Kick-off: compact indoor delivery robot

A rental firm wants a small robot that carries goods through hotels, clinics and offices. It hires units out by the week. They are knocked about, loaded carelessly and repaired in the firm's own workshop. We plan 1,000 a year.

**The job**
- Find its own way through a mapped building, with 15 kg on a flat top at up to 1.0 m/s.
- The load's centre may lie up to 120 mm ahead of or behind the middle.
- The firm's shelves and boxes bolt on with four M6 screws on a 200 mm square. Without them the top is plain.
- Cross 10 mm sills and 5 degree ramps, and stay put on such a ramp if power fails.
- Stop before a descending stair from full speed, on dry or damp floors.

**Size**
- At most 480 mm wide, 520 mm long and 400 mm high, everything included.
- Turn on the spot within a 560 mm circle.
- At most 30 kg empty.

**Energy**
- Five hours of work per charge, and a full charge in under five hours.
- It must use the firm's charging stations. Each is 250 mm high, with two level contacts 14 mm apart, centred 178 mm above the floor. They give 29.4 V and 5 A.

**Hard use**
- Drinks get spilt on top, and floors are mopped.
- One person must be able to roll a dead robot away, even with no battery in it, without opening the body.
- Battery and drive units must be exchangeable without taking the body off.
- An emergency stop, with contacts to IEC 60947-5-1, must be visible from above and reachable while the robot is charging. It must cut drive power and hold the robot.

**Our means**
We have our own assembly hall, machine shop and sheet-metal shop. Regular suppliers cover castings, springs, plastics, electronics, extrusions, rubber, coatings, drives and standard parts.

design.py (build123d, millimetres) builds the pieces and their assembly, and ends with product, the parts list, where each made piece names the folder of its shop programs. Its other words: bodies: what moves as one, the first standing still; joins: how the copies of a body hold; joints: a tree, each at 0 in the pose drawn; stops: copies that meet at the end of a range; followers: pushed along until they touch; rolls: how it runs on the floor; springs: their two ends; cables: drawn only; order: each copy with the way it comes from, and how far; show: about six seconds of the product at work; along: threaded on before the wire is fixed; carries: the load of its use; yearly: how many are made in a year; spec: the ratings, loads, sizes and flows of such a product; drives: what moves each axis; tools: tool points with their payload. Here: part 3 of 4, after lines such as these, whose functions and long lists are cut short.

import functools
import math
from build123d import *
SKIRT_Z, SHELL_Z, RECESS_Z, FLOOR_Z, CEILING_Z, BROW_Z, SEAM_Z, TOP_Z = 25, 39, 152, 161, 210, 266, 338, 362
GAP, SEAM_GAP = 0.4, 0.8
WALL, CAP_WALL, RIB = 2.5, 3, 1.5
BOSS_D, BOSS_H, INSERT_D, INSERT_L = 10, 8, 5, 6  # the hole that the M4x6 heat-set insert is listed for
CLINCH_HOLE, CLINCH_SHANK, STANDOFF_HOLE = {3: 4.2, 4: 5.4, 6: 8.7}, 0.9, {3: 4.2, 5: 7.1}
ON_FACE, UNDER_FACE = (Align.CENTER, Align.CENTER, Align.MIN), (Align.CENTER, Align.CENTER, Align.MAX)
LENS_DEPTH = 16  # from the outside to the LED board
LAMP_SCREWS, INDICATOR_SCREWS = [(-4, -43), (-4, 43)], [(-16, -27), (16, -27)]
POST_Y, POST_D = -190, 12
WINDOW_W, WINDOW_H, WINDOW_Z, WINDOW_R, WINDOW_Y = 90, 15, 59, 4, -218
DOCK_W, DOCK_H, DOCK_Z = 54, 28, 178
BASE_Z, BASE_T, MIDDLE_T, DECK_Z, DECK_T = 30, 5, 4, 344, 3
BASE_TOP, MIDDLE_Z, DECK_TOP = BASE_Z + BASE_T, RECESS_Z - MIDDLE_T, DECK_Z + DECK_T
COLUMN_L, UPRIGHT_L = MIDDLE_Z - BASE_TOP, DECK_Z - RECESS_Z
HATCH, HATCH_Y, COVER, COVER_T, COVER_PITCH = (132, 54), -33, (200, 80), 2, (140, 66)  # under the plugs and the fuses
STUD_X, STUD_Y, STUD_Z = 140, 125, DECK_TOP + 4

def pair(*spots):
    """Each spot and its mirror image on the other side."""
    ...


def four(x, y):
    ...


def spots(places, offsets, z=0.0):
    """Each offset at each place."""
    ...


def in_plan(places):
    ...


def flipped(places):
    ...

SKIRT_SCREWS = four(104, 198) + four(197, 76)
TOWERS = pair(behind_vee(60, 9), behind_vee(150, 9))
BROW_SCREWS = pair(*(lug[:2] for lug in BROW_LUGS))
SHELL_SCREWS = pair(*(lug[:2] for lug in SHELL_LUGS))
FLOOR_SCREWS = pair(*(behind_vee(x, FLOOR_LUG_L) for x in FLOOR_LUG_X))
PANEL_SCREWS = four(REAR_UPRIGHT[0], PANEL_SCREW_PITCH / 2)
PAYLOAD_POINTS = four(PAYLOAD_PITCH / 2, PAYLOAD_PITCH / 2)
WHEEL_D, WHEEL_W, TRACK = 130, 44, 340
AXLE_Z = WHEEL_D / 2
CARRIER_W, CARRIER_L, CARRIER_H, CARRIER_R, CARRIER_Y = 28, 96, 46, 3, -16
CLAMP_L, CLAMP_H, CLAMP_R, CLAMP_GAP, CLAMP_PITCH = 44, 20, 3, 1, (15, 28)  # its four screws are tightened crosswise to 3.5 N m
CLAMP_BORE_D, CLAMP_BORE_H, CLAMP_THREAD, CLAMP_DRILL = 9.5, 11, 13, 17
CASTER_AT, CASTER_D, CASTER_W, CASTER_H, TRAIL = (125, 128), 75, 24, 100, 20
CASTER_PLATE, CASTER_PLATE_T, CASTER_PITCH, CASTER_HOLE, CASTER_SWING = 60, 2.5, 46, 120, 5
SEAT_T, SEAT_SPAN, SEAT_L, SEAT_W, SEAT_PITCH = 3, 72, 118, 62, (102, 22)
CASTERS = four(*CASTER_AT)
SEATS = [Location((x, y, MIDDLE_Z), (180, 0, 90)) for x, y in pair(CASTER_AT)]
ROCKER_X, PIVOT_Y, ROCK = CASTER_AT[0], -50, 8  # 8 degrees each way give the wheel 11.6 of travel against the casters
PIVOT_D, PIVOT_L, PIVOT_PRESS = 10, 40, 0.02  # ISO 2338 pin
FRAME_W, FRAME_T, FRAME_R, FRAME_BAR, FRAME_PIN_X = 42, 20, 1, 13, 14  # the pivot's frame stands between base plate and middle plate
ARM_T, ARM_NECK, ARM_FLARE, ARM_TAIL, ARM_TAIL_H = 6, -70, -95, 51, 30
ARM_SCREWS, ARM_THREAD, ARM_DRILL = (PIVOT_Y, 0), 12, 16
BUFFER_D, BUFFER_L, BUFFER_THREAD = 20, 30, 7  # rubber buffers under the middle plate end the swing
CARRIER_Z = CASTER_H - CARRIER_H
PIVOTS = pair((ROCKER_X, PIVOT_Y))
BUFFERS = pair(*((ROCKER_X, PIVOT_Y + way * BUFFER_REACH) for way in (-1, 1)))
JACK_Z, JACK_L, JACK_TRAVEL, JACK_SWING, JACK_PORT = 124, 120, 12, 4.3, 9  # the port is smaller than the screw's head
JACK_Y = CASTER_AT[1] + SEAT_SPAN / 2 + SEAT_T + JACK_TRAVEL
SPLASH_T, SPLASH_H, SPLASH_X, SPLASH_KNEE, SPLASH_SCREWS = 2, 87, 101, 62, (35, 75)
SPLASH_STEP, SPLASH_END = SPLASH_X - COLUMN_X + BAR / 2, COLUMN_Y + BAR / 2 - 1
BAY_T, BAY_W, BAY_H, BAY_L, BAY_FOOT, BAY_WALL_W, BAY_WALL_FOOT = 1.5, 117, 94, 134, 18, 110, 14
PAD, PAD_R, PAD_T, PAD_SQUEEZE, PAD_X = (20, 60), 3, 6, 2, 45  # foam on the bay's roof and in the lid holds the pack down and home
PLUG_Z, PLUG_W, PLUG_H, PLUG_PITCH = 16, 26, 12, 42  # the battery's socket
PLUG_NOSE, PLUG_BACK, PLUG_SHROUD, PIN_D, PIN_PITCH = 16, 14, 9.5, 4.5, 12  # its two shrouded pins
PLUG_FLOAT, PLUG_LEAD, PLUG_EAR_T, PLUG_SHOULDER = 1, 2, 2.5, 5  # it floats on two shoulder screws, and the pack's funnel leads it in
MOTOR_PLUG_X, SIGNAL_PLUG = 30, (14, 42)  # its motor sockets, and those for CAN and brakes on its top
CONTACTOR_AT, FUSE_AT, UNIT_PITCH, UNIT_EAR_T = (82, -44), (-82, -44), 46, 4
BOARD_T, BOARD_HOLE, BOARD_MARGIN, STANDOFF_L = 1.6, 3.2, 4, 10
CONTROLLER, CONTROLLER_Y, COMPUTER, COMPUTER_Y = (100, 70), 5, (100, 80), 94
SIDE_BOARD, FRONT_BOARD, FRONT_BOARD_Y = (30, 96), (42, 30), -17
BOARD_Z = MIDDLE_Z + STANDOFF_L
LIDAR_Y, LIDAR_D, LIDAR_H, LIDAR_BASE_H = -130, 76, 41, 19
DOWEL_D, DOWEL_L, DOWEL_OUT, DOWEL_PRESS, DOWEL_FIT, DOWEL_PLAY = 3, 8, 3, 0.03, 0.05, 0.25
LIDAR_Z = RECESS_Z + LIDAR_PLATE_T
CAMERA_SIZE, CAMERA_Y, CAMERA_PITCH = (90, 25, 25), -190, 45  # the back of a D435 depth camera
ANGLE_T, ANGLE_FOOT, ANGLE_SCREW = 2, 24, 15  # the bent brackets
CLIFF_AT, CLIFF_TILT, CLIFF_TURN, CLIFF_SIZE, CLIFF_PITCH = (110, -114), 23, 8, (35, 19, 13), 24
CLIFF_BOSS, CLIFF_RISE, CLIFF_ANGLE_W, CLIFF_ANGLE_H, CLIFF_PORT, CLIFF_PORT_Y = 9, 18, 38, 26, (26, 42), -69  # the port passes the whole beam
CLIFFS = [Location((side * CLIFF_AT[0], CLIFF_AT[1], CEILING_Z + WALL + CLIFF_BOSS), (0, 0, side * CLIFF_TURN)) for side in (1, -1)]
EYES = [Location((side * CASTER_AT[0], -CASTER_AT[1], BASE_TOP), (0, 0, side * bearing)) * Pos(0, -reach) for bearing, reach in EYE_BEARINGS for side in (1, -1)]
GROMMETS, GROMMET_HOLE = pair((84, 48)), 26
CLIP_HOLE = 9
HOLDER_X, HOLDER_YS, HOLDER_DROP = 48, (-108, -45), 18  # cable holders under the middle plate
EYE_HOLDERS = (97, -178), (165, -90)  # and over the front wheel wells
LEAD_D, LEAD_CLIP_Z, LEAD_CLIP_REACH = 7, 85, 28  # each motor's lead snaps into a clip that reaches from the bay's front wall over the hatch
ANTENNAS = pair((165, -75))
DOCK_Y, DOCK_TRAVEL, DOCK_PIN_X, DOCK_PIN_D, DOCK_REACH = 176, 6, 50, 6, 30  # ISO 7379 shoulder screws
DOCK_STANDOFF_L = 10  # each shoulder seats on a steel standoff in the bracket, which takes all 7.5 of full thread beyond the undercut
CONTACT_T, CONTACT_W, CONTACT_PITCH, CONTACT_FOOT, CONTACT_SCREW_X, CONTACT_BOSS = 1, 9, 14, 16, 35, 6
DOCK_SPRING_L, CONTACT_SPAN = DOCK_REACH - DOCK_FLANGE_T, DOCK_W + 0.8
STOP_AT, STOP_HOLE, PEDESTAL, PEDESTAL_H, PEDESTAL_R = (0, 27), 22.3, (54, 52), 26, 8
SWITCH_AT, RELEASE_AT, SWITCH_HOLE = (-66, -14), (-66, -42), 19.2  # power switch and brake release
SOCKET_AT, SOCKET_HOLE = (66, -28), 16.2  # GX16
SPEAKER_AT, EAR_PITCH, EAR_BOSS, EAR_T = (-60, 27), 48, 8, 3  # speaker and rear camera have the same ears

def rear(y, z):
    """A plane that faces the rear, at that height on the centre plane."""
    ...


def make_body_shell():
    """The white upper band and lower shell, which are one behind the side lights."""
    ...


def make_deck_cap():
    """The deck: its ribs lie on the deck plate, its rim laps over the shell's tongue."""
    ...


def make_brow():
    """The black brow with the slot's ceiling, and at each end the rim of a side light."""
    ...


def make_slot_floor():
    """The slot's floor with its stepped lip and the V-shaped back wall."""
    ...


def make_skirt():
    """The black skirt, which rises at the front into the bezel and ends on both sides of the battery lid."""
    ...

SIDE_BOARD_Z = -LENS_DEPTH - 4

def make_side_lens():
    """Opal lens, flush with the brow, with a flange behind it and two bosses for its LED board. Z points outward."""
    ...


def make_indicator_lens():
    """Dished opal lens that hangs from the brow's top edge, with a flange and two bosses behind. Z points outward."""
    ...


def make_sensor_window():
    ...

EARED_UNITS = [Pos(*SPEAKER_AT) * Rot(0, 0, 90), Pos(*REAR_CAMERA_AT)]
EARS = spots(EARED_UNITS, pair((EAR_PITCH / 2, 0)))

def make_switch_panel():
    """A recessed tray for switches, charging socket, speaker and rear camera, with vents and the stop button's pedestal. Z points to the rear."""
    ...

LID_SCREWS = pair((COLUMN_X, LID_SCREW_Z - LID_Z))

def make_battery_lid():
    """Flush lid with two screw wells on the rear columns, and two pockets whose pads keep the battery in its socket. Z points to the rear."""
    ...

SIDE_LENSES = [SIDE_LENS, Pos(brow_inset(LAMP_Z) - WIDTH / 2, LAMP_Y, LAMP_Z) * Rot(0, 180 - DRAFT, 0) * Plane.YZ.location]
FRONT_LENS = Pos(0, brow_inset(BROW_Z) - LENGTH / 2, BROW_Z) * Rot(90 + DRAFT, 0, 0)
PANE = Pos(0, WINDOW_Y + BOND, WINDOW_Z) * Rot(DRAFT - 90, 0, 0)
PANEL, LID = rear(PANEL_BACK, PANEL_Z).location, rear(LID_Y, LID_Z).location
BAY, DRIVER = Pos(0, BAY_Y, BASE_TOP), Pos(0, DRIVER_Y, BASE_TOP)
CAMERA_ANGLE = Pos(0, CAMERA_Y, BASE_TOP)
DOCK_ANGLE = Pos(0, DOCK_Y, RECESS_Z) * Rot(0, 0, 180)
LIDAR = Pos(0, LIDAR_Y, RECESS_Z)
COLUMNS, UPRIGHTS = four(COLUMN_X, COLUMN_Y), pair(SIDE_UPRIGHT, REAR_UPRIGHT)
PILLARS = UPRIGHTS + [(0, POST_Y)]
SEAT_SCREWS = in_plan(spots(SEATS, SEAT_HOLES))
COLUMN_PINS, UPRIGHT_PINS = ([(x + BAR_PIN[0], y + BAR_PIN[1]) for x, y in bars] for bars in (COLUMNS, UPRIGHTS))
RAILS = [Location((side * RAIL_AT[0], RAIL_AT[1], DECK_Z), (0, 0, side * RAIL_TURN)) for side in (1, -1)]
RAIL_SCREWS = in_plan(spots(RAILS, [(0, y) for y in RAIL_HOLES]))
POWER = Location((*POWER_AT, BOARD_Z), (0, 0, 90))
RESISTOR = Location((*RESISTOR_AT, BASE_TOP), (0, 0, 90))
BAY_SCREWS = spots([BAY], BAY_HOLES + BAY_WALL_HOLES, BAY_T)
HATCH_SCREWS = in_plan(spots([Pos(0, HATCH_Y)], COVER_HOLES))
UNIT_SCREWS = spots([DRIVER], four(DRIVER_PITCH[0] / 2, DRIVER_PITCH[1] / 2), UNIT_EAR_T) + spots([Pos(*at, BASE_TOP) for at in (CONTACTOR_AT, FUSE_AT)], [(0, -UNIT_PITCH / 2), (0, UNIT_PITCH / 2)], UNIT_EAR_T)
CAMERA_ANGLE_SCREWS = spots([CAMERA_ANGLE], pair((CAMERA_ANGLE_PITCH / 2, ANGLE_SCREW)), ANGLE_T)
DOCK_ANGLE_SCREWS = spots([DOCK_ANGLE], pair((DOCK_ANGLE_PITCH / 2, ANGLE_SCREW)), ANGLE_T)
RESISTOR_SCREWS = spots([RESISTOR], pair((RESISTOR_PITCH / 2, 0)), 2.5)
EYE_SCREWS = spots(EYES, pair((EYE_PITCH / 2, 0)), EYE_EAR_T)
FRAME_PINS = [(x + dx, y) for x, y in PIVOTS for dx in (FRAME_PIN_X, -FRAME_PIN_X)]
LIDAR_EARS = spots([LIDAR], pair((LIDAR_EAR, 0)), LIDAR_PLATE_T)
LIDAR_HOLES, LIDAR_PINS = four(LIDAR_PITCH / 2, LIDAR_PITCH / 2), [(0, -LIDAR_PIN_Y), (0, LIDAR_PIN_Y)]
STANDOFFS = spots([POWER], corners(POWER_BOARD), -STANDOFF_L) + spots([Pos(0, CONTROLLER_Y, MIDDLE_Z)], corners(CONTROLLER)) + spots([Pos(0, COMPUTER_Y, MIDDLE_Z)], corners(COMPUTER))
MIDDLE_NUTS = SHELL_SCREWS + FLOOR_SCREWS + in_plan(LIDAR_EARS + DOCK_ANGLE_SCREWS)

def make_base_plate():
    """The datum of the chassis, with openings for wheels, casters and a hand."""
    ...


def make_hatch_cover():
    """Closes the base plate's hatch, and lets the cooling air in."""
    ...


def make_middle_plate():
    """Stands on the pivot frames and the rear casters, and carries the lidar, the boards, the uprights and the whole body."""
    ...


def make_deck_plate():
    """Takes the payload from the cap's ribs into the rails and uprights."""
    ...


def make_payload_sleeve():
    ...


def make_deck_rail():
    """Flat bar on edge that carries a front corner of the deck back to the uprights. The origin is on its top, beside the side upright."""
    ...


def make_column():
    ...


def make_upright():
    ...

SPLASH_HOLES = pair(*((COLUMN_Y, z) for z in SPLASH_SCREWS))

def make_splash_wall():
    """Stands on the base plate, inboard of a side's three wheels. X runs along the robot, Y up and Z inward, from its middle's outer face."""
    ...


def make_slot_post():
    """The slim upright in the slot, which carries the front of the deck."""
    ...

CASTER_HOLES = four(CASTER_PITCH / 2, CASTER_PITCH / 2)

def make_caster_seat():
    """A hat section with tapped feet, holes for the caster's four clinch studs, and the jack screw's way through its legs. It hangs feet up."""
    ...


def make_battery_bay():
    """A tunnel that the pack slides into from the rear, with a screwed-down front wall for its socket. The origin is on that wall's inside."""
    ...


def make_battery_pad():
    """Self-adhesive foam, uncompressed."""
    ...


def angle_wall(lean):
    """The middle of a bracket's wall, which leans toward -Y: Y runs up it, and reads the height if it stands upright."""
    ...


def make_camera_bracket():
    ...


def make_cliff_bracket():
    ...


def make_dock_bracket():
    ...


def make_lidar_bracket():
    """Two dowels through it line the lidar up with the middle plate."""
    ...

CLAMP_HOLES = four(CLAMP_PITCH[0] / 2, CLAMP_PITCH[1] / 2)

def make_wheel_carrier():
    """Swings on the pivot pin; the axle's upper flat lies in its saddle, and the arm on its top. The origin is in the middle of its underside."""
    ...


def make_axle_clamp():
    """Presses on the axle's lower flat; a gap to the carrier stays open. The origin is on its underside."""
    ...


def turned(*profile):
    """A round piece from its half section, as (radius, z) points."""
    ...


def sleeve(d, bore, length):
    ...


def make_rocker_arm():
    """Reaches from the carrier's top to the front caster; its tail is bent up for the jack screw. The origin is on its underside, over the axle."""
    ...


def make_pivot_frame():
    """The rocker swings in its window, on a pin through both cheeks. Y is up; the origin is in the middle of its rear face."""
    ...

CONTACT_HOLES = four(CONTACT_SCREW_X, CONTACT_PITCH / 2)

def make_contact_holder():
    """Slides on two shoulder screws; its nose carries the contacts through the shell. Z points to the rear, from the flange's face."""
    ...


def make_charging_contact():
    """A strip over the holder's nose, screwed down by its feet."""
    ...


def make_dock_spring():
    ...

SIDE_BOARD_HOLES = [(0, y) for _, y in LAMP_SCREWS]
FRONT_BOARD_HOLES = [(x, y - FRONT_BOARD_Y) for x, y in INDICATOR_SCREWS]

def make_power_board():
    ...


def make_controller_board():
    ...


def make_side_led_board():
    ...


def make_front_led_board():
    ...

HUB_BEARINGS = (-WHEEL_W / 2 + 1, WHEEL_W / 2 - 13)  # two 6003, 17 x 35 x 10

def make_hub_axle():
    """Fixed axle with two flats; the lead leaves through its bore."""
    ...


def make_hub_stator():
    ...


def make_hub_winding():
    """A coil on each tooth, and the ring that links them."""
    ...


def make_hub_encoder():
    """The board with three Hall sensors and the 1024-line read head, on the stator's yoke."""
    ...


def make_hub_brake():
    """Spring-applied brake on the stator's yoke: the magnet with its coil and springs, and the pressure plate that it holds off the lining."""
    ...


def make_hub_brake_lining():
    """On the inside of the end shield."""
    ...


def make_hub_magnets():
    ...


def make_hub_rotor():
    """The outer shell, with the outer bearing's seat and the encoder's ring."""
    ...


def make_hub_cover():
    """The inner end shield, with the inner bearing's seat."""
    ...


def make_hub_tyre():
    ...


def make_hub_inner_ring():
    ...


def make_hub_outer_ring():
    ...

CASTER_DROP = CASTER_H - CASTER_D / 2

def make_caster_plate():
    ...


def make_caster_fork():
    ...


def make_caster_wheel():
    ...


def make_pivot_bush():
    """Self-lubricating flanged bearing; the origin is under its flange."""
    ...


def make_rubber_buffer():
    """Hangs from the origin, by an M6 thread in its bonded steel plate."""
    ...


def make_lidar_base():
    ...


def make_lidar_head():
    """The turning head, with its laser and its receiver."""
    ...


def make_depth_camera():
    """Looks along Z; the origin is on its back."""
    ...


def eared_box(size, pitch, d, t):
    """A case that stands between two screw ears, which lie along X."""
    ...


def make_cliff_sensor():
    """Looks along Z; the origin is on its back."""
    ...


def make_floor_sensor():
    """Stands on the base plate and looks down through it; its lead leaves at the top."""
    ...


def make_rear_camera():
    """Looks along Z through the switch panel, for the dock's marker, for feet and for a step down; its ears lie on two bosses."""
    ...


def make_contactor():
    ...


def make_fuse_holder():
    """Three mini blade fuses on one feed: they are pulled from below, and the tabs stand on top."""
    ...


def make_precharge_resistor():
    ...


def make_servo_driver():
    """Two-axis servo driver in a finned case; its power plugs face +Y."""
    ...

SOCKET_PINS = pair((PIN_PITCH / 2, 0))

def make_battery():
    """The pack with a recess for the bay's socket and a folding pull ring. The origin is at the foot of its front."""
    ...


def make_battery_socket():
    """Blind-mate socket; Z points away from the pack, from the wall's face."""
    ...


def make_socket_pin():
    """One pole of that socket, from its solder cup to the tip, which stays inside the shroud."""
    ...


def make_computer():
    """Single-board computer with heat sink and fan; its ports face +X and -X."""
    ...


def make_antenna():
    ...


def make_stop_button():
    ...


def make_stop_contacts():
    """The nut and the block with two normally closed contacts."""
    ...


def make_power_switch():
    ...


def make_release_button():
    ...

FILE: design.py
def make_charging_socket():
    return turned((0, -18), (5, -18), (5, -11), (8, -11), (8, 0), (9.5, 0), (9.5, 2), (8, 2), (8, 7), (6.3, 7), (6.3, -4), (0, -4))


def panel_nut(d, flats):
    with BuildPart() as nut:
        with BuildSketch():
            RegularPolygon(flats / 2, 6, major_radius=False)
            Circle(d / 2, mode=Mode.SUBTRACT)
        extrude(amount=-3)
    return nut.part


def make_speaker():
    """Its rim lies on the panel's back, its ears on two bosses."""
    with BuildPart() as speaker:
        with Locations(Location((0, 0, -EAR_BOSS), (180, 0, 0))):
            add(eared_box((4, 4, 2), EAR_PITCH, BOARD_HOLE, EAR_T))
        add(turned((0, -3), (0, -19), (11, -19), (11, -12), (18, -8), (18, 0), (16, 0)))
    return speaker.part


def make_dock_switch():
    """Plunger switch with an M10 bush; Z points to the plunger, from the bracket's inner face."""
    return turned((0, -20), (8, -20), (8, 0), (5, 0), (5, 7), (2.55, 7), (2.55, -12), (0, -12))


def make_dock_plunger():
    return turned((0, -12 + DOCK_TRAVEL + 1), (2.5, -12 + DOCK_TRAVEL + 1), (2.5, ANGLE_T + DOCK_SPRING_L - 1), (1.5, ANGLE_T + DOCK_SPRING_L), (0, ANGLE_T + DOCK_SPRING_L))


# ---------------------------------------------------------------- standard parts

def socket_screw(d, length, head, key):
    """head: its outline above the bearing face, as (radius, z) points; key: the hexagon's width."""
    top = head[-1][1]
    with BuildPart() as screw:
        add(turned((0, -length), (0.38 * d, -length), (d / 2, 0.12 * d - length), (d / 2, 0), *head, (0, top)))
        with BuildSketch(Plane.XY.offset(top)):
            RegularPolygon(key / 2, 6, major_radius=False)
        extrude(amount=-0.55 * top, mode=Mode.SUBTRACT)
    return screw.part


@functools.cache
def make_button_screw(d, length):
    """ISO 7380-1"""
    r, high, key = {3: (2.85, 1.65, 2), 4: (3.8, 2.2, 2.5), 5: (4.75, 2.75, 3), 6: (5.25, 3.3, 4)}[d]
    return socket_screw(d, length, [(r, 0), (r, 0.15 * high), (0.9 * r, 0.4 * high), (0.62 * key, high)], key)


def make_jack_screw():
    """M6x120 with the head of ISO 4762, fully threaded"""
    return socket_screw(6, JACK_L, [(5, 0), (5, 5.4), (4.5, 6)], 5)


def make_clamp_screw():
    """ISO 4762 M5x20"""
    return socket_screw(5, 20, [(4.25, 0), (4.25, 4.5), (3.85, 5)], 4)


def make_shoulder_screw():
    """ISO 7379 6 x 30, M5; the origin is under the head"""
    with BuildPart() as screw:
        add(socket_screw(5, DOCK_REACH + 9.5, [(5, 0), (5, 4), (4.5, 4.5)], 3))
        Cylinder(DOCK_PIN_D / 2 - 0.01, DOCK_REACH, align=UNDER_FACE)
    return screw.part


def make_socket_screw():
    """M3 shoulder screw with a wide head, which leaves the socket's ear 0.1 of play; the origin is under the head"""
    with BuildPart() as screw:
        add(socket_screw(3, PLUG_EAR_T + 3.6, [(4.5, 0), (4.5, 1.5), (4, 2)], 2))
        Cylinder(PLUG_SHOULDER / 2, PLUG_EAR_T + 0.1, align=UNDER_FACE)
    return screw.part


@functools.cache
def make_tapping_screw():
    """2.9 x 9.5"""
    return turned((0, -9.5), (0.3, -9.5), (1.45, -7.2), (1.45, 0), (2.75, 0), (2.75, 1.4), (1.8, 2.4), (0, 2.4))

@functools.cache
def make_clinch_nut(d):
    r, high = {3: (3.15, 1.5), 4: (3.95, 2), 6: (5.5, 4)}[d]
    return turned((d / 2, -CLINCH_SHANK), (CLINCH_HOLE[d] / 2, -CLINCH_SHANK), (CLINCH_HOLE[d] / 2, 0), (r, 0), (r, high), (d / 2, high))


def make_clinch_stud():
    """M5x15; the origin is on the sheet's far face"""
    return turned((0, 0), (2.5, 0), (2.5, 14.4), (1.9, 15), (0, 15))


def make_lock_nut():
    """ISO 7040 M5"""
    with BuildPart() as nut:
        with BuildSketch():
            RegularPolygon(4, 6, major_radius=False)
        extrude(amount=4.7)
        Cone(4, 3.2, 6.2, align=ON_FACE)
        Hole(2.5)
    return nut.part


def make_cable_holder():
    """A self-adhesive wire saddle that hangs from the origin; the cables pass along Y."""
    with BuildPart() as holder:
        Box(19, 19, 2, align=UNDER_FACE)
        with BuildSketch(Plane.XZ):
            Rectangle(4, HOLDER_DROP, align=(Align.CENTER, Align.MAX))
            with Locations((0, -HOLDER_DROP)):
                Circle(8)
                Circle(6.5, mode=Mode.SUBTRACT)
        extrude(amount=2.5, both=True)
    return holder.part


def make_lead_clip():
    """A self-adhesive stand-off clip that hangs from the origin; the lead runs along Y, and is pressed in through the open mouth."""
    with BuildPart() as clip:
        Box(19, 19, 2, align=UNDER_FACE)
        with BuildSketch(Plane.XZ):
            Rectangle(4, LEAD_CLIP_REACH, align=(Align.CENTER, Align.MAX))
            with Locations((0, -LEAD_CLIP_REACH)):
                Circle(LEAD_D / 2 + 1.8)
                Circle(LEAD_D / 2 + 0.3, mode=Mode.SUBTRACT)
                Rectangle(LEAD_D - 1.5, LEAD_D, align=(Align.CENTER, Align.MAX), mode=Mode.SUBTRACT)
        extrude(amount=4, both=True)
    return clip.part


def make_standoff(d, length):
    return sleeve(STANDOFF_HOLE[d], d, length)


def make_insert():
    return turned((2, 0), (2, -INSERT_L), (INSERT_D / 2, -INSERT_L), (INSERT_D / 2, 0))


def make_dowel(d, length):
    """ISO 2338"""
    lead = d / 10
    return turned((0, 0), (d / 2 - lead, 0), (d / 2, lead), (d / 2, length - lead), (d / 2 - lead, length), (0, length))


def grommet(hole, bore, t, lip):
    """Rubber grommet in a sheet of thickness t, whose underside is at the origin."""
    r = hole / 2
    return turned((bore / 2, -2), (r, -2), (r + 0.7, 0), (r, 0), (r, t), (r + lip, t), (r + lip, t + 2), (bore / 2, t + 2))


def make_cable_grommet():
    return grommet(GROMMET_HOLE, GROMMET_HOLE - 4, MIDDLE_T, 2)


def make_stud_grommet():
    return grommet(CLIP_HOLE, 4, DECK_T, 1.5)


def make_ball_stud():
    """M4 stud whose ball snaps through a grommet; the origin is on the boss's face."""
    neck = DECK_Z - 2 - STUD_Z
    with BuildPart() as stud:
        add(turned((0, neck - 5), (1.2, neck - 5), (2.3, neck - 2), (2.3, neck - 0.6), (2, neck), (2, 5), (1.5, 5.5), (0, 5.5)))
        with BuildSketch():
            RegularPolygon(4, 6, major_radius=False)
        extrude(amount=-2)
    return stud.part


# ---------------------------------------------------------------- places

def at(places, z):
    return [Pos(x, y, z) for x, y in places]


def under(places, z):
    """The same, upside down: for screws that come from below."""
    return [Location((x, y, z), (180, 0, 0)) for x, y in places]


def many(places, piece):
    return [place * piece for place in places]


HUBS = [Pos(side * TRACK / 2, 0, AXLE_Z) * Rot(0, 0, 90 - side * 90) * Plane.YZ.location for side in (1, -1)]
HUB_RINGS = [hub * Pos(0, 0, z) for hub in HUBS for z in HUB_BEARINGS]
ARMS = at(pair((ROCKER_X, 0)), CASTER_H)
PIVOT_AXES = [Location((x, y, AXLE_Z), (0, math.copysign(90, x), 0)) for x, y in PIVOTS]  # Z points outward
JACKS = spots([rear(JACK_Y, JACK_Z).location], pair((-ROCKER_X, 0)))
CABLE_HOLDERS = at(pair(*((HOLDER_X, y) for y in HOLDER_YS)), MIDDLE_Z) + [place * Rot(0, 0, 90) for place in at(pair(*EYE_HOLDERS), MIDDLE_Z)]
CLAMPS = at(pair((ROCKER_X, 0)), AXLE_Z - CLAMP_GAP / 2 - CLAMP_H)
CASTER_TOPS = at(CASTERS, CASTER_H)
BAY_WALL = BAY * Plane.XZ.location  # Z points to the front, from the wall's inside
SPLASH = [Rot(0, 0, turn) * Plane((SPLASH_X, 0, BASE_TOP), x_dir=(0, -1, 0), z_dir=(-1, 0, 0)).location for turn in (0, 180)]
CLIFF_EYES = [place * angle_wall(CLIFF_TILT) * Pos(0, CLIFF_RISE, ANGLE_T / 2) for place in CLIFFS]
BATTERY_SOCKET = BAY_WALL * Pos(0, PLUG_Z, BAY_T)
CAMERA = Pos(0, CAMERA_Y, WINDOW_Z) * Plane.XZ.location
SIDE_BOARDS = [lens * Pos(LAMP_SCREWS[0][0], 0, SIDE_BOARD_Z - BOARD_T) for lens in SIDE_LENSES]
INDICATOR_BOARD = FRONT_LENS * Pos(0, FRONT_BOARD_Y, -LENS_DEPTH - BOARD_T)
DOCK = rear(DOCK_Y, DOCK_Z).location
HOLDER = DOCK * Pos(0, 0, DOCK_REACH)
DOCK_PINS = pair((DOCK_PIN_X, 0))
STUDS = four(STUD_X, STUD_Y)

if __name__ == "__main__":
    m3, m4, m5, m6 = make_button_screw(3, 6), make_button_screw(4, 8), make_button_screw(5, 8), make_button_screw(6, 16)
    short_m4, long_m4 = make_button_screw(4, 6), make_button_screw(4, 10)
    insert, dowel, tapping = make_insert(), make_dowel(DOWEL_D, DOWEL_L), make_tapping_screw()
    assembly = Compound(children=[
        Pos(0, 0, BASE_Z) * make_base_plate(),  # Base plate-1
        *many(SEATS, make_caster_seat()),  # Caster seat
        *many(at(SEAT_SCREWS, RECESS_Z), m5),  # Seat screw
        *many(CASTER_TOPS, make_caster_plate()),  # Caster plate
        *many(CASTER_TOPS, make_caster_fork()),  # Caster fork
        *many([top * Location((0, TRAIL, -CASTER_DROP), (0, 90, 0)) for top in CASTER_TOPS], make_caster_wheel()),  # Caster wheel
        *many(flipped(spots(CASTER_TOPS[2:], CASTER_HOLES, SEAT_T)), make_clinch_stud()),  # Caster stud
        *many(flipped(spots(CASTER_TOPS[2:], CASTER_HOLES, -CASTER_PLATE_T)), make_lock_nut()),  # Caster nut
        *many(flipped(spots(CASTER_TOPS[:2], CASTER_HOLES, -CASTER_PLATE_T)), m5),  # Caster screw
        *many([Location((x, y + FRAME_T / 2, BASE_TOP + COLUMN_L / 2), (90, 0, 0)) for x, y in PIVOTS], make_pivot_frame()),  # Pivot frame
        *many(at(FRAME_PINS, BASE_TOP - DOWEL_OUT), dowel),  # Pivot dowel
        *many(under(PIVOTS, BASE_Z) + at(PIVOTS, RECESS_Z), m6),  # Frame screw
        *many([axis * Pos(0, 0, -PIVOT_L / 2) for axis in PIVOT_AXES], make_dowel(PIVOT_D, PIVOT_L)),  # Pivot pin
        *many([axis * Rot(turn, 0, 0) * Pos(0, 0, CARRIER_W / 2) for turn in (0, 180) for axis in PIVOT_AXES], make_pivot_bush()),  # Pivot bush
        *many(at(pair((ROCKER_X, CARRIER_Y)), CARRIER_Z), make_wheel_carrier()),  # Wheel carrier
        *many(ARMS, make_rocker_arm()),  # Rocker arm
        *many(spots(ARMS, [(0, y) for y in ARM_SCREWS], ARM_T), m6),  # Arm screw
        *many(at(BUFFERS, MIDDLE_Z), make_rubber_buffer()),  # Rubber buffer
        *many(at(BUFFERS, RECESS_Z), make_button_screw(6, 10)),  # Buffer screw
        *many(flipped([jack * Pos(0, 0, -JACK_TRAVEL - SEAT_SPAN - 2 * SEAT_T) for jack in JACKS]), make_clinch_nut(6)),  # Jack nut
        *many(JACKS, make_jack_screw()),  # Jack screw
        *many(CLAMPS, make_axle_clamp()),  # Axle clamp
        *many(flipped(spots(CLAMPS, CLAMP_HOLES, CLAMP_BORE_H)), make_clamp_screw()),  # Clamp screw
        *many(HUBS, make_hub_axle()),  # Hub axle
        *many(HUBS, make_hub_stator()),  # Hub stator
        *many(HUBS, make_hub_winding()),  # Hub winding
        *many(HUBS, make_hub_encoder()),  # Hub encoder
        *many(HUBS, make_hub_brake()),  # Hub brake
        *many(HUBS, make_hub_brake_lining()),  # Hub brake lining
        *many(HUB_RINGS, make_hub_inner_ring()),  # Hub bearing inner ring
        *many(HUB_RINGS, make_hub_outer_ring()),  # Hub bearing outer ring
        *many(HUBS, make_hub_magnets()),  # Hub magnets
        *many(HUBS, make_hub_rotor()),  # Hub rotor
        *many(HUBS, make_hub_cover()),  # Hub cover
        *many(HUBS, make_hub_tyre()),  # Hub tyre
        DRIVER * make_servo_driver(),  # Servo driver-1
        Location((*CONTACTOR_AT, BASE_TOP), (0, 0, 90)) * make_contactor(),  # Contactor-1
        Location((*FUSE_AT, BASE_TOP), (0, 0, 90)) * make_fuse_holder(),  # Fuse holder-1
        *many(UNIT_SCREWS, m4),  # Unit screw
        RESISTOR * make_precharge_resistor(),  # Precharge resistor-1
        *many(RESISTOR_SCREWS, m3),  # Resistor screw
        *many(EYES, make_floor_sensor()),  # Floor sensor
        *many(EYE_SCREWS, m3),  # Floor sensor screw
        CAMERA_ANGLE * make_camera_bracket(),  # Camera bracket-1
        CAMERA * make_depth_camera(),  # Depth camera-1
        *many(flipped(spots([CAMERA], pair((CAMERA_PITCH / 2, 0)), -ANGLE_T)), make_button_screw(3, 5)),  # Camera screw
        *many(CAMERA_ANGLE_SCREWS, short_m4),  # Foot screw
        *many(LIDAR_EARS + DOCK_ANGLE_SCREWS, long_m4),  # Bracket screw
        *many(CLIFFS, make_cliff_bracket()),  # Cliff bracket
        *many(spots(CLIFFS, pair((CLIFF_PITCH / 2, ANGLE_SCREW)), ANGLE_T), tapping),  # Cliff bracket screw
        *many(CLIFF_EYES, make_cliff_sensor()),  # Cliff sensor
        *many(flipped(spots(CLIFF_EYES, pair((CLIFF_PITCH / 2, 0)), -ANGLE_T)), m3),  # Cliff screw
        BAY * make_battery_bay(),  # Battery bay-1
        *many(BAY_SCREWS, short_m4),  # Bay screw
        *many(spots([BAY], pair((PAD_X, BAY_L / 2)), BAY_H - PAD_T) + spots([LID], pair((PAD_X, 0)), -PAD_SQUEEZE), make_battery_pad()),  # Battery pad
        Pos(0, HATCH_Y, BASE_Z - COVER_T) * make_hatch_cover(),  # Hatch cover-1
        *many(under(HATCH_SCREWS, BASE_Z - COVER_T), short_m4),  # Hatch screw
        *many(flipped(spots([BATTERY_SOCKET], pair((PLUG_PITCH / 2, 0)), -BAY_T)), make_clinch_nut(3)),  # Socket nut
        BATTERY_SOCKET * make_battery_socket(),  # Battery socket-1
        *many(spots([BATTERY_SOCKET], SOCKET_PINS, PLUG_BACK), make_socket_pin()),  # Socket pin
        *many(spots([BATTERY_SOCKET], pair((PLUG_PITCH / 2, 0)), PLUG_EAR_T + 0.1), make_socket_screw()),  # Socket screw
        *many(STANDOFFS, make_standoff(3, STANDOFF_L)),  # Standoff
        POWER * make_power_board(),  # Power board-1
        Pos(0, CONTROLLER_Y, BOARD_Z) * make_controller_board(),  # Controller board-1
        Pos(0, COMPUTER_Y, BOARD_Z) * make_computer(),  # Computer-1
        *many(at(in_plan(STANDOFFS), BOARD_Z + BOARD_T), m3),  # Board screw
        BAY * make_battery(),  # Battery-1
        *many(at(COLUMNS, BASE_TOP), make_column()),  # Column
        *many(under(COLUMNS, BASE_Z) + at(COLUMNS, RECESS_Z), m6),  # Column screw
        *many(at(COLUMN_PINS, BASE_TOP - DOWEL_OUT) + under(COLUMN_PINS, MIDDLE_Z + DOWEL_OUT) + at(UPRIGHT_PINS, RECESS_Z - DOWEL_OUT), dowel),  # Frame dowel
        *many(SPLASH, make_splash_wall()),  # Splash wall
        *many(spots(SPLASH, SPLASH_HOLES, SPLASH_STEP + SPLASH_T), m4),  # Wall screw
        Pos(0, 0, MIDDLE_Z) * make_middle_plate(),  # Middle plate-1
        *many(under(MIDDLE_NUTS, MIDDLE_Z), make_clinch_nut(4)),  # Middle nut
        *many(at(GROMMETS, MIDDLE_Z), make_cable_grommet()),  # Cable grommet
        *many(CABLE_HOLDERS, make_cable_holder()),  # Cable holder
        *many(flipped(spots([BAY_WALL], pair((MOTOR_PLUG_X, LEAD_CLIP_Z - BASE_TOP)), BAY_T)), make_lead_clip()),  # Lead clip
        *many(at(UPRIGHTS, RECESS_Z), make_upright()),  # Upright
        Pos(0, POST_Y, RECESS_Z) * make_slot_post(),  # Slot post-1
        *many(under(PILLARS, MIDDLE_Z) + at(PILLARS, DECK_TOP), m6),  # Upright screw
        LIDAR * make_lidar_bracket(),  # Lidar bracket-1
        *many(spots([LIDAR], LIDAR_PINS, -DOWEL_OUT), dowel),  # Lidar dowel
        Pos(0, LIDAR_Y, LIDAR_Z) * make_lidar_base(),  # Lidar base-1
        Pos(0, LIDAR_Y, LIDAR_Z + LIDAR_BASE_H + 0.5) * make_lidar_head(),  # Lidar head-1
        *many(flipped(spots([LIDAR], LIDAR_HOLES)), make_button_screw(3, 8)),  # Lidar screw
        Location() * make_body_shell(),  # Body shell-1
        Location() * make_brow(),  # Brow-1
        Location() * make_slot_floor(),  # Slot floor-1
        *many(under(BROW_SCREWS, BROW_Z + GAP) + under(TOWERS, CEILING_Z) + under(STUDS, STUD_Z), insert),  # Insert
        *many(under(BROW_SCREWS, BROW_Z + GAP - WALL) + under(TOWERS, CEILING_Z - WALL), m4),  # Brow screw
        *many(at(SHELL_SCREWS + FLOOR_SCREWS, RECESS_Z + WALL), long_m4),  # Body screw
        *many(SIDE_LENSES, make_side_lens()),  # Side lens
        FRONT_LENS * make_indicator_lens(),  # Indicator lens-1
        *many(SIDE_BOARDS, make_side_led_board()),  # Side LED board
        INDICATOR_BOARD * make_front_led_board(),  # Front LED board-1
        *many(flipped(spots(SIDE_BOARDS, SIDE_BOARD_HOLES) + spots([INDICATOR_BOARD], FRONT_BOARD_HOLES)), tapping),  # Lamp screw
        *many(at(ANTENNAS, CEILING_Z + WALL), make_antenna()),  # Antenna
        Location() * make_skirt(),  # Skirt-1
        PANE * make_sensor_window(),  # Sensor window-1
        *many(under(SKIRT_SCREWS, BASE_Z - WALL), m4),  # Skirt screw
        DOCK_ANGLE * make_dock_bracket(),  # Dock bracket-1
        *many(flipped(spots([DOCK], DOCK_PINS)), make_standoff(5, DOCK_STANDOFF_L)),  # Dock standoff
        DOCK * Pos(0, 0, -ANGLE_T) * make_dock_switch(),  # Dock switch-1
        DOCK * Pos(0, 0, -ANGLE_T) * make_dock_plunger(),  # Dock plunger-1
        DOCK * Pos(0, 0, 3) * panel_nut(10, 14),  # Dock switch nut-1
        *many(spots([DOCK], DOCK_PINS), make_dock_spring()),  # Dock spring
        HOLDER * make_contact_holder(),  # Contact holder-1
        *many(spots([HOLDER], [(0, -CONTACT_PITCH / 2), (0, CONTACT_PITCH / 2)]), make_charging_contact()),  # Charging contact
        *many(spots([HOLDER], CONTACT_HOLES, CONTACT_T), tapping),  # Contact screw
        *many(spots([HOLDER], DOCK_PINS), make_shoulder_screw()),  # Shoulder screw
        Pos(0, 0, DECK_Z) * make_deck_plate(),  # Deck plate-1
        *many(RAILS, make_deck_rail()),  # Deck rail
        *many(at(RAIL_SCREWS, DECK_TOP), make_button_screw(5, 12)),  # Rail screw
        *many(under(PAYLOAD_POINTS, DECK_Z), make_clinch_nut(6)),  # Payload nut
        *many(at(PAYLOAD_POINTS, DECK_TOP), make_payload_sleeve()),  # Payload sleeve
        *many(at(STUDS, DECK_Z), make_stud_grommet()),  # Stud grommet
        Location() * make_deck_cap(),  # Deck cap-1
        *many(at(STUDS, STUD_Z), make_ball_stud()),  # Ball stud
        PANEL * make_switch_panel(),  # Switch panel-1
        PANEL * Pos(*STOP_AT, PEDESTAL_H + WALL) * make_stop_button(),  # Stop button-1
        PANEL * Pos(*STOP_AT, PEDESTAL_H) * make_stop_contacts(),  # Stop contacts-1
        PANEL * Pos(*SWITCH_AT, WALL) * make_power_switch(),  # Power switch-1
        PANEL * Pos(*SWITCH_AT, 0) * panel_nut(19, 22),  # Power switch nut-1
        PANEL * Pos(*RELEASE_AT, WALL) * make_release_button(),  # Release button-1
        PANEL * Pos(*RELEASE_AT, 0) * panel_nut(19, 22),  # Release button nut-1
        PANEL * Pos(*SOCKET_AT, WALL) * make_charging_socket(),  # Charging socket-1
        PANEL * Pos(*SOCKET_AT, 0) * panel_nut(16, 19),  # Charging socket nut-1
        PANEL * EARED_UNITS[0] * make_speaker(),  # Speaker-1
        PANEL * EARED_UNITS[1] * make_rear_camera(),  # Rear camera-1
        *many(flipped([PANEL * ear * Pos(0, 0, -EAR_BOSS - EAR_T) for ear in EARS[:2]]), tapping),  # Speaker screw
        *many(flipped([PANEL * ear * Pos(0, 0, -EAR_BOSS - EAR_T) for ear in EARS[2:]]), tapping),  # Rear camera screw
        LID * make_battery_lid(),  # Battery lid-1
        *many(spots([PANEL], PANEL_SCREWS, WALL) + spots([LID], LID_SCREWS, WALL), make_button_screw(4, 12)),  # Cover screw
    ])


# ---------------------------------------------------------------- product

def made(folder, material, finish, *threads):
    return {"folder": folder, "material": material, "finish": finish, **({"threads": list(threads)} if threads else {})}


def unit(name, material, finish, grams, *threads):
    return {"bought": name, "material": material, "finish": finish, "grams": grams, **({"threads": list(threads)} if threads else {})}


def thread(d, pitch, z0, z1, x=0, y=0, male=False):
    return {"male": male, "d": d, "pitch": pitch, "from": [x, y, z0], "to": [x, y, z1]}


def copies(name, *numbers):
    return [f"{name}-{n}" for n in numbers]


def run(name, first, last):
    return copies(name, *range(first, last + 1))


def put(names, way=None, travel=None):
    return {"put": names, **({"from": list(way), "travel": travel} if way else {})}


UP, DOWN, FRONT, REAR, LEFT = (0, 0, 1), (0, 0, -1), (0, -1, 0), (0, 1, 0), (1, 0, 0)
WHITE, BLACK, RUBBER, STEEL = "#f2f2f2 plastic", "#262626 plastic", "black rubber", "zinc steel"
HUB = "hub servo motor 130 mm 24 V 250 W 12.4 A peak, direct drive, 1024-line encoder, Hall sensors and spring-applied brake 3 N m, 24 V 4 W"
CASTER = "swivel castor 75 mm polyurethane, ball race, 500 N"
SCANNER = "360 degree lidar 12 m, 5 V 2 W, with brushless motor"
BLIND_MATE = "floating blind-mate battery socket 2 pole 40 A"
DOCK_SWITCH = "plunger switch M10, 7 mm travel, 24 V 1 A"
SIDES = {"left": 1, "right": 2}
WHEELS = {"front left": 1, "front right": 2, "rear left": 3, "rear right": 4}

pieces = {
    "Body shell": made("body_shell", "PC-ABS", "#f2f2f2 paint"),
    "Deck cap": made("deck_cap", "PC-ABS", WHITE),
    "Brow": made("brow", "ABS", BLACK),
    "Slot floor": made("slot_floor", "ABS", "#1c1c1c plastic"),
    "Skirt": made("skirt", "ABS", BLACK),
    "Side lens": made("side_lens", "PC", "#a8dcff plastic"),
    "Indicator lens": made("indicator_lens", "PC", "#5aaeff plastic"),
    "Sensor window": made("sensor_window", "PC", "#0a0a0c plastic"),
    "Switch panel": made("switch_panel", "PC-ABS", BLACK),
    "Battery lid": made("battery_lid", "PC-ABS", BLACK),
    "Contact holder": made("contact_holder", "PC-ABS V0", BLACK),
    "Base plate": made("base_plate", "mild steel S235", "black paint"),
    "Caster seat": made("caster_seat", "mild steel S235", STEEL),
    "Rocker arm": made("rocker_arm", "mild steel S235", STEEL),
    "Battery bay": made("battery_bay", "galvanised steel DX51D", STEEL),
    "Middle plate": made("middle_plate", "aluminium 5052-H32", "aluminium"),
    "Deck plate": made("deck_plate", "aluminium 5052-H32", "aluminium"),
    "Hatch cover": made("hatch_cover", "aluminium 5052-H32", "aluminium"),
    "Splash wall": made("splash_wall", "aluminium 5052-H32", "aluminium"),
    "Cliff bracket": made("cliff_bracket", "aluminium 5052-H32", "aluminium"),
    "Camera bracket": made("camera_bracket", "aluminium 5052-H32", "aluminium"),
    "Dock bracket": made("dock_bracket", "aluminium 5052-H32", "aluminium"),
    "Lidar bracket": made("lidar_bracket", "aluminium 5052-H32", "aluminium"),
    "Charging contact": made("charging_contact", "brass C260", "nickel"),
    "Column": made("column", "aluminium 6061-T6", "aluminium"),
    "Upright": made("upright", "aluminium 6061-T6", "aluminium"),
    "Deck rail": made("deck_rail", "aluminium 6061-T6", "aluminium"),
    "Slot post": made("slot_post", "free-cutting steel 11SMnPb30", "blackened steel"),
    "Wheel carrier": made("wheel_carrier", "aluminium 6061-T6", "aluminium"),
    "Axle clamp": made("axle_clamp", "aluminium 6061-T6", "aluminium"),
    "Pivot frame": made("pivot_frame", "aluminium 6061-T6", "aluminium"),
    "Payload sleeve": made("payload_sleeve", "aluminium 6061-T6", "aluminium"),
    "Battery pad": made("battery_pad", "foam", "#303030 foam"),
    "Dock spring": made("dock_spring", "stainless steel 304", "stainless steel"),
    "Power board": made("power_board", "FR4", "green"),
    "Controller board": made("controller_board", "FR4", "green"),
    "Side LED board": made("side_led_board", "FR4", "white"),
    "Front LED board": made("front_led_board", "FR4", "white"),
    # One hub servo weighs 2.8 kg as sold, with its brake and lead
    "Hub axle": unit(HUB, "steel", "steel", 110),
    "Hub stator": unit(HUB, "steel", "steel", 620),
    "Hub winding": unit(HUB, "copper", "copper", 300),
    "Hub encoder": unit(HUB, "FR4", "green plastic", 10),
    "Hub brake": unit(HUB, "steel", "steel", 160),
    "Hub brake lining": unit(HUB, "bakelite", "#6b4a2b plastic", 15),
    "Hub bearing inner ring": unit(HUB, "steel", "steel", 14),
    "Hub bearing outer ring": unit(HUB, "steel", "steel", 26),
    "Hub magnets": unit(HUB, "steel", "nickel", 110),
    "Hub rotor": unit(HUB, "steel", "black paint", 860),
    "Hub cover": unit(HUB, "aluminium", "black paint", 110),
    "Hub tyre": unit(HUB, "rubber", RUBBER, 250),
    "Caster plate": unit(CASTER, "steel", STEEL, 95),
    "Caster fork": unit(CASTER, "steel", STEEL, 125),

    "Caster wheel": unit(CASTER, "TPU", "#303030 plastic", 90),
    "Pivot bush": unit("flanged plain bearing 10x12x12, self-lubricating polymer, bore D11 after pressing", "PA6", "#505050 plastic", 1),
    "Rubber buffer": unit("rubber buffer 20x30 with a steel M6 female thread", "rubber", RUBBER, 17, thread(6, 1, 0, -BUFFER_THREAD)),
    "Lidar base": unit(SCANNER, "ABS", "#101010 plastic", 120, *(thread(3, 0.5, 0, 7, x, y) for x, y in LIDAR_HOLES)),
    "Lidar head": unit(SCANNER, "ABS", "#101010 plastic", 70),
    "Depth camera": unit("stereo depth camera D435, USB 3, 5 V 3.5 W", "aluminium", "black paint", 72, *(thread(3, 0.5, 0, 4.5, x, y) for x, y in pair((CAMERA_PITCH / 2, 0)))),
    "Cliff sensor": unit("time-of-flight cliff sensor, 2 degree beam, 250 Hz, range by UART, 5 V 0.35 W", "ABS", BLACK, 8, *(thread(3, 0.5, 0, 5.5, x, y) for x, y in pair((CLIFF_PITCH / 2, 0)))),
    "Floor sensor": unit("time-of-flight floor sensor, 10 to 200 mm, 100 Hz, analogue range output, 5 V 0.1 W", "ABS", BLACK, 3),
    "Rear camera": unit("time-of-flight depth camera, 100 by 75 degrees, USB, 5 V 2 W", "ABS", "#101010 plastic", 20),
    "Servo driver": unit("dual hub servo driver 24 V, 15 A and 30 A peak an axis, CAN, brake terminals", "aluminium", "black paint", 400),
    "Contactor": unit("contactor 40 A, coil 24 V 1.8 W", "PA6", BLACK, 55),
    "Fuse holder": unit("blade fuse holder with fuses 30 A, 7.5 A and 3 A, 32 V", "PA6", "#2e7d32 plastic", 35),
    "Precharge resistor": unit("aluminium-clad resistor 47 ohm 10 W", "aluminium", "brass", 6),
    "Battery": unit("lithium-ion battery pack 7S 25.2 V 17.5 Ah with protection board and thermistor", "ABS", "#1f4e9c plastic", 3500),
    "Battery socket": unit(BLIND_MATE, "PA6", "#e0b020 plastic", 14),
    "Socket pin": unit(BLIND_MATE, "brass", "brass", 3),
    "Computer": unit("single-board computer 12 V 15 W with heat sink, fan, speaker amplifier, Wi-Fi and 4G", "aluminium", "#30503a plastic", 180),
    "Antenna": unit("adhesive Wi-Fi and 4G antenna with lead", "PET", BLACK, 4),
    "Stop button": unit("emergency stop button 22 mm, twist release", "PA6", "red plastic", 30, thread(22, 1.5, 0, -16, male=True)),
    "Stop contacts": unit("contact block 2 NC 24 V 6 A with ring nut", "PA6", "#e0b020 plastic", 30, thread(22, 1.5, 0, -14)),
    "Power switch": unit("latching push switch 19 mm 24 V 5 A", "stainless steel", "stainless steel", 20, thread(19, 1, 0, -22, male=True)),
    "Power switch nut": unit("panel nut M19x1", "brass", "nickel", 3, thread(19, 1, 0, -3)),
    "Release button": unit("latching push switch 19 mm, 2 pole, 24 V 5 A", "stainless steel", "stainless steel", 20, thread(19, 1, 0, -22, male=True)),
    "Release button nut": unit("panel nut M19x1", "brass", "nickel", 3, thread(19, 1, 0, -3)),
    "Charging socket": unit("GX16 charging socket 3 pole 7 A", "zinc", "nickel", 12, thread(16, 1, 0, -11, male=True)),
    "Charging socket nut": unit("panel nut M16x1", "brass", "nickel", 3, thread(16, 1, 0, -3)),
    "Speaker": unit("speaker 36 mm 8 ohm 2 W", "steel", "black paint", 30),
    "Dock switch": unit(DOCK_SWITCH, "PA6", BLACK, 8, thread(10, 1, 0, 7, male=True)),
    "Dock plunger": unit(DOCK_SWITCH, "acetal", "white plastic", 1),
    "Dock switch nut": unit("panel nut M10x1", "brass", "nickel", 2, thread(10, 1, 0, -3)),
    "Shoulder screw": unit("shoulder screw ISO 7379 6x30", "steel", "blackened steel", 10, thread(5, 0.8, -DOCK_REACH, -DOCK_REACH - 9.5, male=True)),
    "Socket screw": unit("shoulder screw M3, shoulder 5x2.6", "steel", STEEL, 2, thread(3, 0.5, -PLUG_EAR_T - 0.1, -PLUG_EAR_T - 3.6, male=True)),
    # The jack screw stands free of load while it is out: its nut's locking thread keeps it there
    "Jack screw": unit("socket head cap screw M6x120, fully threaded", "steel", "blackened steel", 24, thread(6, 1, 0, -JACK_L, male=True)),
    "Jack nut": unit("self-clinching lock nut M6 with prevailing torque, type SL", "steel", STEEL, 2, thread(6, 1, 4, -CLINCH_SHANK)),
    "Ball stud": unit("ball stud M4", "steel", STEEL, 2, thread(4, 0.7, 0, 5.5, male=True)),
    "Stud grommet": unit("ball stud grommet for a 9 mm hole", "rubber", RUBBER, 1),
    "Cable grommet": unit("cable grommet for a 26 mm hole", "rubber", RUBBER, 2),
    "Cable holder": unit("self-adhesive wire saddle for a 13 mm bundle", "PA6", "white plastic", 2),
    "Lead clip": unit("self-adhesive snap-in stand-off clip for a 7 mm cable", "PA6", "white plastic", 2),
    # Screws into metal carry a locking patch, which their standard names leave out
    **{name: {"bought": size} for size, names in {
        "ISO7380 M3x5": ["Camera screw"],
        "ISO7380 M3x6": ["Cliff screw", "Resistor screw", "Board screw", "Floor sensor screw"],
        "ISO7380 M3x8": ["Lidar screw"],
        "ISO7380 M4x6": ["Foot screw", "Bay screw", "Hatch screw"],
        "ISO7380 M4x8": ["Unit screw", "Wall screw", "Brow screw", "Skirt screw"],
        "ISO7380 M4x10": ["Bracket screw", "Body screw"],
        "ISO7380 M4x12": ["Cover screw"],
        "ISO7380 M5x8": ["Seat screw", "Caster screw"], "ISO7380 M5x12": ["Rail screw"],
        "STUD M5x15": ["Caster stud"], "ISO7040 M5": ["Caster nut"],
        "ISO7380 M6x10": ["Buffer screw"], "ISO7380 M6x16": ["Column screw", "Upright screw", "Frame screw", "Arm screw"],
        "ISO4762 M5x20": ["Clamp screw"],
        "TAPPING 2.9x9.5": ["Lamp screw", "Contact screw", "Speaker screw", "Rear camera screw", "Cliff bracket screw"],
        "CLINCH M3": ["Socket nut"], "CLINCH M4": ["Middle nut"], "CLINCH M6": ["Payload nut"],
        "STANDOFF M3x10": ["Standoff"], "STANDOFF M5x10": ["Dock standoff"], "INSERT M4x6": ["Insert"],
        "ISO2338 3x8": ["Lidar dowel", "Frame dowel", "Pivot dowel"], "ISO2338 10x40": ["Pivot pin"],
    }.items() for name in names},
}


def hub_fixed(n):
    return [f"Hub {part}-{n}" for part in ("axle", "stator", "winding", "encoder", "brake")] + run("Hub bearing inner ring", 2 * n - 1, 2 * n)


def hub_turning(n):
    return [f"Hub {part}-{n}" for part in ("magnets", "rotor", "cover", "tyre", "brake lining")] + run("Hub bearing outer ring", 2 * n - 1, 2 * n)


bodies, joints, stops = {"chassis": ["Base plate-1"]}, [], []
for side, n in SIDES.items():
    x = TRACK / 2 if side == "left" else -TRACK / 2
    bodies[f"{side} rocker"] = [f"Wheel carrier-{n}", f"Axle clamp-{n}", f"Rocker arm-{n}", f"Caster plate-{n}", *copies("Pivot bush", n, n + 2), *run("Arm screw", 2 * n - 1, 2 * n),
                                *run("Clamp screw", 4 * n - 3, 4 * n), *run("Caster screw", 4 * n - 3, 4 * n), *hub_fixed(n)]
    bodies[f"{side} wheel"], bodies[f"{side} jack"] = hub_turning(n), [f"Jack screw-{n}"]
    # The floor holds the rocker level, by its wheel and its caster; it swings as either follows a sill or a dip
    joints += [{"name": f"{side} suspension", "type": "hinge", "on": "chassis", "moves": f"{side} rocker", "at": [*PIVOTS[n - 1], AXLE_Z], "axis": LEFT, "range": [-ROCK, ROCK], "holds_by": "load"},
               {"name": f"{side} wheel", "type": "hinge", "on": f"{side} rocker", "moves": f"{side} wheel", "at": [x, 0, AXLE_Z], "axis": LEFT},
               {"name": f"{side} jack", "type": "screw", "on": "chassis", "moves": f"{side} jack", "at": [PIVOTS[n - 1][0], JACK_Y, JACK_Z], "axis": FRONT, "pitch": 1,
                "range": [0, 360 * JACK_TRAVEL], "after": {f"{side} suspension": JACK_SWING}}]
    stops += [{"joint": f"{side} suspension", "at": swing, "between": [f"Rocker arm-{n}", f"Rubber buffer-{k}"]} for swing, k in ((-ROCK, n), (ROCK, n + 2))]
    stops += [{"joint": f"{side} jack", "at": 360 * JACK_TRAVEL, "between": [f"Jack screw-{n}", f"Caster seat-{n}"]}]
for corner, n in WHEELS.items():
    (x, y), (end, side) = CASTERS[n - 1], corner.split()
    bodies[f"{corner} fork"], bodies[f"{corner} caster"] = [f"Caster fork-{n}"], [f"Caster wheel-{n}"]
    joints += [{"name": f"{corner} swivel", "type": "hinge", "on": f"{side} rocker" if end == "front" else "chassis", "moves": f"{corner} fork", "at": [x, y, CASTER_H - 10], "axis": UP},
               {"name": f"{corner} caster", "type": "hinge", "on": f"{corner} fork", "moves": f"{corner} caster", "at": [x, y + TRAIL, CASTER_D / 2], "axis": LEFT}]
bodies |= {"lidar head": ["Lidar head-1"], "charging head": ["Contact holder-1", *run("Charging contact", 1, 2), *run("Contact screw", 1, 4)], "dock plunger": ["Dock plunger-1"]}
joints += [{"name": "lidar", "type": "hinge", "on": "chassis", "moves": "lidar head", "at": [0, LIDAR_Y, LIDAR_Z + LIDAR_BASE_H + 4], "axis": UP},
           {"name": "charging head", "type": "slide", "on": "chassis", "moves": "charging head", "at": [0, DOCK_Y + DOCK_SPRING_L, DOCK_Z], "axis": FRONT, "range": [0, DOCK_TRAVEL]},
           {"name": "dock plunger", "type": "slide", "on": "chassis", "moves": "dock plunger", "at": [0, DOCK_Y, DOCK_Z], "axis": FRONT, "range": [0, DOCK_TRAVEL + 1]}]
stops += [{"joint": "charging head", "at": 0, "between": ["Contact holder-1", "Shoulder screw-1"]}, {"joint": "charging head", "at": DOCK_TRAVEL, "between": ["Contact holder-1", "Dock bracket-1"]}]
springs = [{"copy": f"Dock spring-{k}", "from": ["chassis", [-x, DOCK_Y, DOCK_Z]], "to": ["charging head", [-x, DOCK_Y + DOCK_SPRING_L, DOCK_Z]]} for k, (x, _) in enumerate(DOCK_PINS, 1)]

joins = [[name, host, "press"] for host, names in {
    **{f"Caster seat-{n}": run("Caster stud", 4 * n - 3, 4 * n) + [f"Jack nut-{n}"] for n in SIDES.values()},
    **{f"Column-{k}": copies("Frame dowel", k, k + 4) for k in range(1, 5)}, **{f"Upright-{k}": copies("Frame dowel", k + 8) for k in range(1, 5)},
    **{f"Pivot frame-{n}": [f"Pivot pin-{n}", *run("Pivot dowel", 2 * n - 1, 2 * n)] for n in SIDES.values()}, **{f"Wheel carrier-{n}": copies("Pivot bush", n, n + 2) for n in SIDES.values()},
    "Battery bay-1": run("Socket nut", 1, 2),
    "Middle plate-1": run("Middle nut", 1, len(MIDDLE_NUTS)) + run("Standoff", 1, len(STANDOFFS)),
    "Lidar bracket-1": run("Lidar dowel", 1, 2), "Dock bracket-1": run("Dock standoff", 1, 2), "Deck plate-1": run("Payload nut", 1, 4),
    "Body shell-1": run("Insert", 1, 6), "Brow-1": run("Insert", 7, 10), "Deck cap-1": run("Insert", 11, 14),
}.items() for name in names]
joins += [[name, "Brow-1", "glue"] for name in ("Side lens-1", "Side lens-2", "Indicator lens-1", "Antenna-1", "Antenna-2")] + [["Sensor window-1", "Skirt-1", "glue"]]
joins += [[name, host, "glue"] for host, names in {
    "Middle plate-1": run("Cable holder", 1, len(CABLE_HOLDERS)), "Battery bay-1": run("Lead clip", 1, 2) + run("Battery pad", 1, 2), "Battery lid-1": run("Battery pad", 3, 4),
    "Deck cap-1": run("Payload sleeve", 1, 4),
}.items() for name in names]
joins += [[f"Ball stud-{k}", f"Stud grommet-{k}", "snap"] for k in range(1, 5)]


def outward(place):
    """The way that a placed piece's Z points."""
    return [round(v, 4) for v in Plane(place).z_dir]


def inward(place):
    return [-v for v in outward(place)]


order = [
    # Floor sensors and rockers on the base plate
    put(["Base plate-1"]), put(run("Floor sensor", 1, len(EYES)), UP, 20), put(run("Floor sensor screw", 1, len(EYE_SCREWS)), UP, 20),
    *(step for (side, n), axis in zip(SIDES.items(), PIVOT_AXES) for step in (
        {"group": f"{side} rocker", "steps": [put([f"Wheel carrier-{n}"]), put([f"Pivot bush-{n}"], outward(axis), 20), put([f"Pivot bush-{n + 2}"], inward(axis), 20),
                                              put([f"Rocker arm-{n}"], UP, 20), put(run("Arm screw", 2 * n - 1, 2 * n), UP, 40),
                                              put([f"Caster {part}-{n}" for part in ("plate", "fork", "wheel")], DOWN, 60), put(run("Caster screw", 4 * n - 3, 4 * n), DOWN, 110)]},
        {"group": f"{side} pivot", "steps": [put([f"Pivot frame-{n}"]), put(run("Pivot dowel", 2 * n - 1, 2 * n), DOWN, 15), put([f"@{side} rocker"], FRONT, 120), put([f"Pivot pin-{n}"], outward(axis), 50)]},
        put([f"@{side} pivot"], UP, 60))),
    put(run("Frame screw", 1, 2), DOWN, 50),
    # Power electrics, camera and splash walls
    {"group": "bay", "steps": [put(["Battery bay-1"]), put(run("Socket nut", 1, 2), REAR, 150), put(["Battery socket-1", *run("Socket pin", 1, 2)], FRONT, 35), put(run("Socket screw", 1, 2), FRONT, 30),
                               put(run("Battery pad", 1, 2), DOWN, 100)]},
    put(["@bay"], UP, 130), put(run("Bay screw", 1, len(BAY_SCREWS)), UP, 130), put(run("Lead clip", 1, 2), FRONT, 230),
    put(["Servo driver-1", "Contactor-1", "Fuse holder-1", "Precharge resistor-1"], UP, 130), put(run("Unit screw", 1, 8) + run("Resistor screw", 1, 2), UP, 130),
    {"group": "camera", "steps": [put(["Camera bracket-1"]), put(["Depth camera-1"], FRONT, 20), put(run("Camera screw", 1, 2), REAR, 35)]},
    put(["@camera"], UP, 130), put(run("Foot screw", 1, 2), UP, 130),
    *(step for (side, n), wall in zip(SIDES.items(), SPLASH) for step in (
        {"group": f"{side} wall", "steps": [put([f"Splash wall-{n}"]), put(copies("Column", n, n + 2), inward(wall), 45), put(run("Wall screw", 4 * n - 3, 4 * n), outward(wall), 20),
                                            put(copies("Frame dowel", n, n + 2), DOWN, 15), put(copies("Frame dowel", n + 4, n + 6), UP, 15)]},
        put([f"@{side} wall"], UP, 130))),
    put(run("Column screw", 1, 4), DOWN, 50),
    # The middle plate with rear casters, buffers and uprights, then lidar and boards
    *({"group": f"caster {n}", "steps": [put([f"Caster seat-{n}"]), put(run("Caster stud", 4 * n - 3, 4 * n), UP, 70), put([f"Jack nut-{n}"], FRONT, 30), put([f"Jack screw-{n}"], REAR, 130),
                                         put([f"Caster {part}-{n + 2}" for part in ("plate", "fork", "wheel")], DOWN, 30), put(run("Caster nut", 4 * n - 3, 4 * n), DOWN, 110)]} for n in SIDES.values()),
    *({"group": f"upright {k}", "steps": [put([f"Upright-{k}"]), put([f"Frame dowel-{k + 8}"], DOWN, 15)]} for k in range(1, 5)),
    {"group": "upper frame", "steps": [put(["Middle plate-1"]), put(run("Middle nut", 1, len(MIDDLE_NUTS)) + run("Standoff", 1, len(STANDOFFS)), DOWN, 20), put(run("Cable grommet", 1, len(GROMMETS)), UP, 20),
                                       put(run("Cable holder", 1, len(CABLE_HOLDERS)) + run("Rubber buffer", 1, len(BUFFERS)), DOWN, 30), put(run("Buffer screw", 1, len(BUFFERS)), UP, 20),
                                       *(put([f"@upright {k}"], UP, 20) for k in range(1, 5)), put(["Slot post-1"], UP, 20), put(run("Upright screw", 1, 5), DOWN, 30),
                                       *(put([f"@caster {n}"], DOWN, 30) for n in SIDES.values()), put(run("Seat screw", 1, len(SEAT_SCREWS)), UP, 210)]},
    put(["@upper frame"], UP, 160), put(run("Column screw", 5, 8) + run("Frame screw", 3, 4), UP, 220),
    {"group": "lidar", "steps": [put(["Lidar bracket-1"]), put(run("Lidar dowel", 1, 2), UP, 15), put(["Lidar base-1", "Lidar head-1"], UP, 20), put(run("Lidar screw", 1, 4), DOWN, 20)]},
    put(["@lidar"], UP, 210), put(run("Bracket screw", 1, 2), UP, 210),
    put(["Power board-1", "Controller board-1", "Computer-1"], UP, 200), put(run("Board screw", 1, len(STANDOFFS)), UP, 200),
    # The body is built aside and lowered over the chassis
    *(step for k, (lens, board, place) in enumerate([("Side lens-1", "Side LED board-1", SIDE_LENSES[0]), ("Side lens-2", "Side LED board-2", SIDE_LENSES[1]), ("Indicator lens-1", "Front LED board-1", FRONT_LENS)], 1)
      for step in [{"group": f"lamp {k}", "steps": [put([lens]), put([board], inward(place), 15), put(run("Lamp screw", 2 * k - 1, 2 * k), inward(place), 20)]}]),
    *({"group": f"cliff {n}", "steps": [put([f"Cliff bracket-{n}"]), put([f"Cliff sensor-{n}"], outward(eye), 20), put(run("Cliff screw", 2 * n - 1, 2 * n), inward(eye), 30)]} for n, eye in enumerate(CLIFF_EYES, 1)),
    {"group": "brow", "steps": [put(["Brow-1"]), put(run("Insert", 7, 10), DOWN, 70), put(run("Antenna", 1, 2), UP, 70), *(put([f"@cliff {n}"], UP, 70) for n in SIDES.values()), put(run("Cliff bracket screw", 1, 4), UP, 70),
                                *({"put": [f"@lamp {k}"], "path": [[20 * v for v in inward(place)], [0, 0, 130]]} for k, place in enumerate([*SIDE_LENSES, FRONT_LENS], 1))]},
    {"group": "body", "steps": [put(["Body shell-1"]), put(run("Insert", 1, 6), DOWN, 250), put(["@brow"], FRONT, 340), put(run("Brow screw", 1, 6), DOWN, 250),
                                put(["Slot floor-1"], FRONT, 300), put(run("Brow screw", 7, 10), DOWN, 200)]},
    put(["@body"], UP, 320), put(run("Body screw", 1, 8), UP, 210),
    {"group": "skirt", "steps": [put(["Skirt-1"]), {"put": ["Sensor window-1"], "path": [[0, 15, 0], [0, 0, 40]]}]},
